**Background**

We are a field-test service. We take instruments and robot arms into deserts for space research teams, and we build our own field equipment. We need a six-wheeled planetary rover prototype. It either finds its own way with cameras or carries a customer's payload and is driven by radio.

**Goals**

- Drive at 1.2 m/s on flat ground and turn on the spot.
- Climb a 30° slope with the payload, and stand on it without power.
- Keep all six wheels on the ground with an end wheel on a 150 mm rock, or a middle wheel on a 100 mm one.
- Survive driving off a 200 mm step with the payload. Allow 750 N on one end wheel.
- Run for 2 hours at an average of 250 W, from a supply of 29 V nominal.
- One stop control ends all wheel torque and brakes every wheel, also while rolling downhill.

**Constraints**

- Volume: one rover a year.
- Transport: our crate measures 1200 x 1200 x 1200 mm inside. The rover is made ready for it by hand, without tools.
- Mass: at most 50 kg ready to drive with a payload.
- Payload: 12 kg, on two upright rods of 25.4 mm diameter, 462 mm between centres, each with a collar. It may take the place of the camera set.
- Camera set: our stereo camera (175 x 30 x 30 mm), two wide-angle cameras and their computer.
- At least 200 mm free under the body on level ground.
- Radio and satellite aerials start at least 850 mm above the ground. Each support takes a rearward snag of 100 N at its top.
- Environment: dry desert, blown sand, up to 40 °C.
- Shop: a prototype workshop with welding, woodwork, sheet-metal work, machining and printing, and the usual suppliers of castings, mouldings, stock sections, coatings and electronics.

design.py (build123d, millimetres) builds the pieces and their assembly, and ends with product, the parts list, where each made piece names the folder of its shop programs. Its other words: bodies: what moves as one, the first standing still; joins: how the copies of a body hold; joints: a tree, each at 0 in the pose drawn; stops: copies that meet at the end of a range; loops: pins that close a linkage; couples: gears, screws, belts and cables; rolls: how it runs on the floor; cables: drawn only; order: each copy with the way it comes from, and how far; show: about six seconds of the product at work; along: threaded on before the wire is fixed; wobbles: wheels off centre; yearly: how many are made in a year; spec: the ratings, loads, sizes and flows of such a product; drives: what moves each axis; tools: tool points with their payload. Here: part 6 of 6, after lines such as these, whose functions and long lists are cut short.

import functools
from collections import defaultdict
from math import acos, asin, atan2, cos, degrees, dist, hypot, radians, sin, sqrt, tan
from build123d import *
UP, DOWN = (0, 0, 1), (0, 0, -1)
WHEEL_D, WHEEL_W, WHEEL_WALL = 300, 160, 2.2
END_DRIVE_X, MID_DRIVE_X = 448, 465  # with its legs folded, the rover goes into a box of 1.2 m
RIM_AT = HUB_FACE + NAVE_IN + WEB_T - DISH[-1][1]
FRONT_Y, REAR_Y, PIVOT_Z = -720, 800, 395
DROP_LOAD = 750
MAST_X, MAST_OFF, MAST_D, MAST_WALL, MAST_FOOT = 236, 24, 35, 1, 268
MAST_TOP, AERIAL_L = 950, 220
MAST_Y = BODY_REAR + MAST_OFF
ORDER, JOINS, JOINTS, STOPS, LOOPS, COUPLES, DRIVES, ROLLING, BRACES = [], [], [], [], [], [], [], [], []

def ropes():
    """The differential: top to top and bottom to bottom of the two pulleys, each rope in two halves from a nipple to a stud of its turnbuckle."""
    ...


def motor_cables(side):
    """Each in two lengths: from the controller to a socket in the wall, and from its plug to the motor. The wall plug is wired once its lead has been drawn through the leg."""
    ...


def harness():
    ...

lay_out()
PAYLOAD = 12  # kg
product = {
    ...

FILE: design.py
    # Pack rail, 25 to 32 V, 36 A steady and 80 A peak: cells, bus bars, 100 A fuse, the battery board's P-channel MOSFETs with their precharge, 100 A contactor, power board, on 10 mm2 leads.
    #   The stop button's first contact lies in the MOSFET driver's input, its second in the contactor's coil (0.24 A, with a freewheel diode): either takes the pack off this rail. Both follow the protection chip's discharge output alone, so every start is precharged.
    #   The power board's inlet is a MOSFET diode, which passes braking current back only while the protection chip allows charging: with cold, hot or full cells the rover drives on, and nothing charges them.
    # Run rail, 25 to 35 V 2.1 A: power board, 3 A fuse, two 60 V MOSFETs in series, a freewheel diode, and a twin lead to each controller, whose gate drivers and brake output have no other supply.
    #   The stop button's third contact carries only the 11 mA that hold those MOSFETs on. The button so ends all torque and drops all six brakes, even while the motors feed the bus downhill, and with one MOSFET shorted.
    #   Before every start the power board measures between the two, where resistors hold half the bus voltage while both are off: if one is shorted, it leaves both off.
    # Chopper, 15 A fuse: the power board holds the bus at 34.2 to 35.2 V with the braking resistor, 370 W against the 343 W that a slope of 30 degrees gives at most at full speed. Controllers and converter bear the 58 V of the surge diode behind it.
    #   While the cells cannot charge, the drive board holds the rover to 0.6 m/s for as long as the motors feed the bus, which keeps the resistor within its 150 W.
    # Battery board's own supply, 0.5 A fuse: through the pack switch in the rear wall and a MOSFET that lets go 4 s after an under-voltage trip. Off or tripped, the pack gives under 0.2 mA, for the protection chip.
    # Charge rail, 32 V 4 A: socket in the rear wall, 6.3 A fuse, diode, and a MOSFET that the protection chip opens; it charges with the pack switch on and the stop button pressed.
    # Motor buses, 15 A fuses: power board to six controllers of 30 A on 2.5 mm2 twin leads. From each controller one 7 mm cable with three 1.5 mm2 phases, five Hall leads
    #   and the brake's two runs to a socket in the side wall, and on along the linkage to its motor (6 A steady, 11 A peak).
    # Payload bus, 25 A fuse: power board to the red socket on the front wall; the two other sockets carry the payload's Ethernet.
    # 12 V rail, 10 A: converter (10 A fuse) to drive board, switch, radio, satellite receiver, both fans and the computer in the nose.
    # The lamps on the boards are for the bench, with the lid off. Supply and return share one twin cable, except on the pack rail and at the fans.
    # Signals: CAN from the drive board through the six controllers; a serial link from battery board to drive board; "may charge" from battery board to power board; cell taps, each fused at its plate, and thermistor to the battery board;
    #   Ethernet from the switch to drive board, radio, receiver and computer; USB from the four cameras to the computer; coax to both aerials.
    "cables": [*ropes(), *motor_cables(1), *motor_cables(-1), *harness()],
    "order": ORDER,
    "show": [{"move": {"roll": 700}, "seconds": 2},
             {"move": {"left rocker": 12, "left scissor": -14, "right scissor": 14}, "seconds": 1.2},
             {"move": {"left rocker": -12, "left scissor": 14, "right scissor": -14}, "seconds": 1.6},
             {"move": {"left rocker": 0, "left scissor": 0, "right scissor": 0}, "seconds": 1},
             {"move": {"roll": 0}, "seconds": 1.5}],
    "spec": {"grams": 41500,
             "size": [2 * (MID_DRIVE_X + RIM_AT + WHEEL_W), REAR_Y - FRONT_Y + WHEEL_D, None], "volts": 29, "watts": 250, "run_hours": 2,
             "loads": [{"joint": "left rocker", "newton_metres": 150}, {"on": "Mast-1", "newtons": 100, "way": [0, 1, 0], "at": [MAST_X, MAST_Y, MAST_TOP]},
                       {"on": "Payload clip-2", "newtons": round(9.81 * PAYLOAD / 2), "way": list(DOWN)}, {"on": "Rear elbow-1", "newtons": DROP_LOAD, "way": list(UP)}]},
}
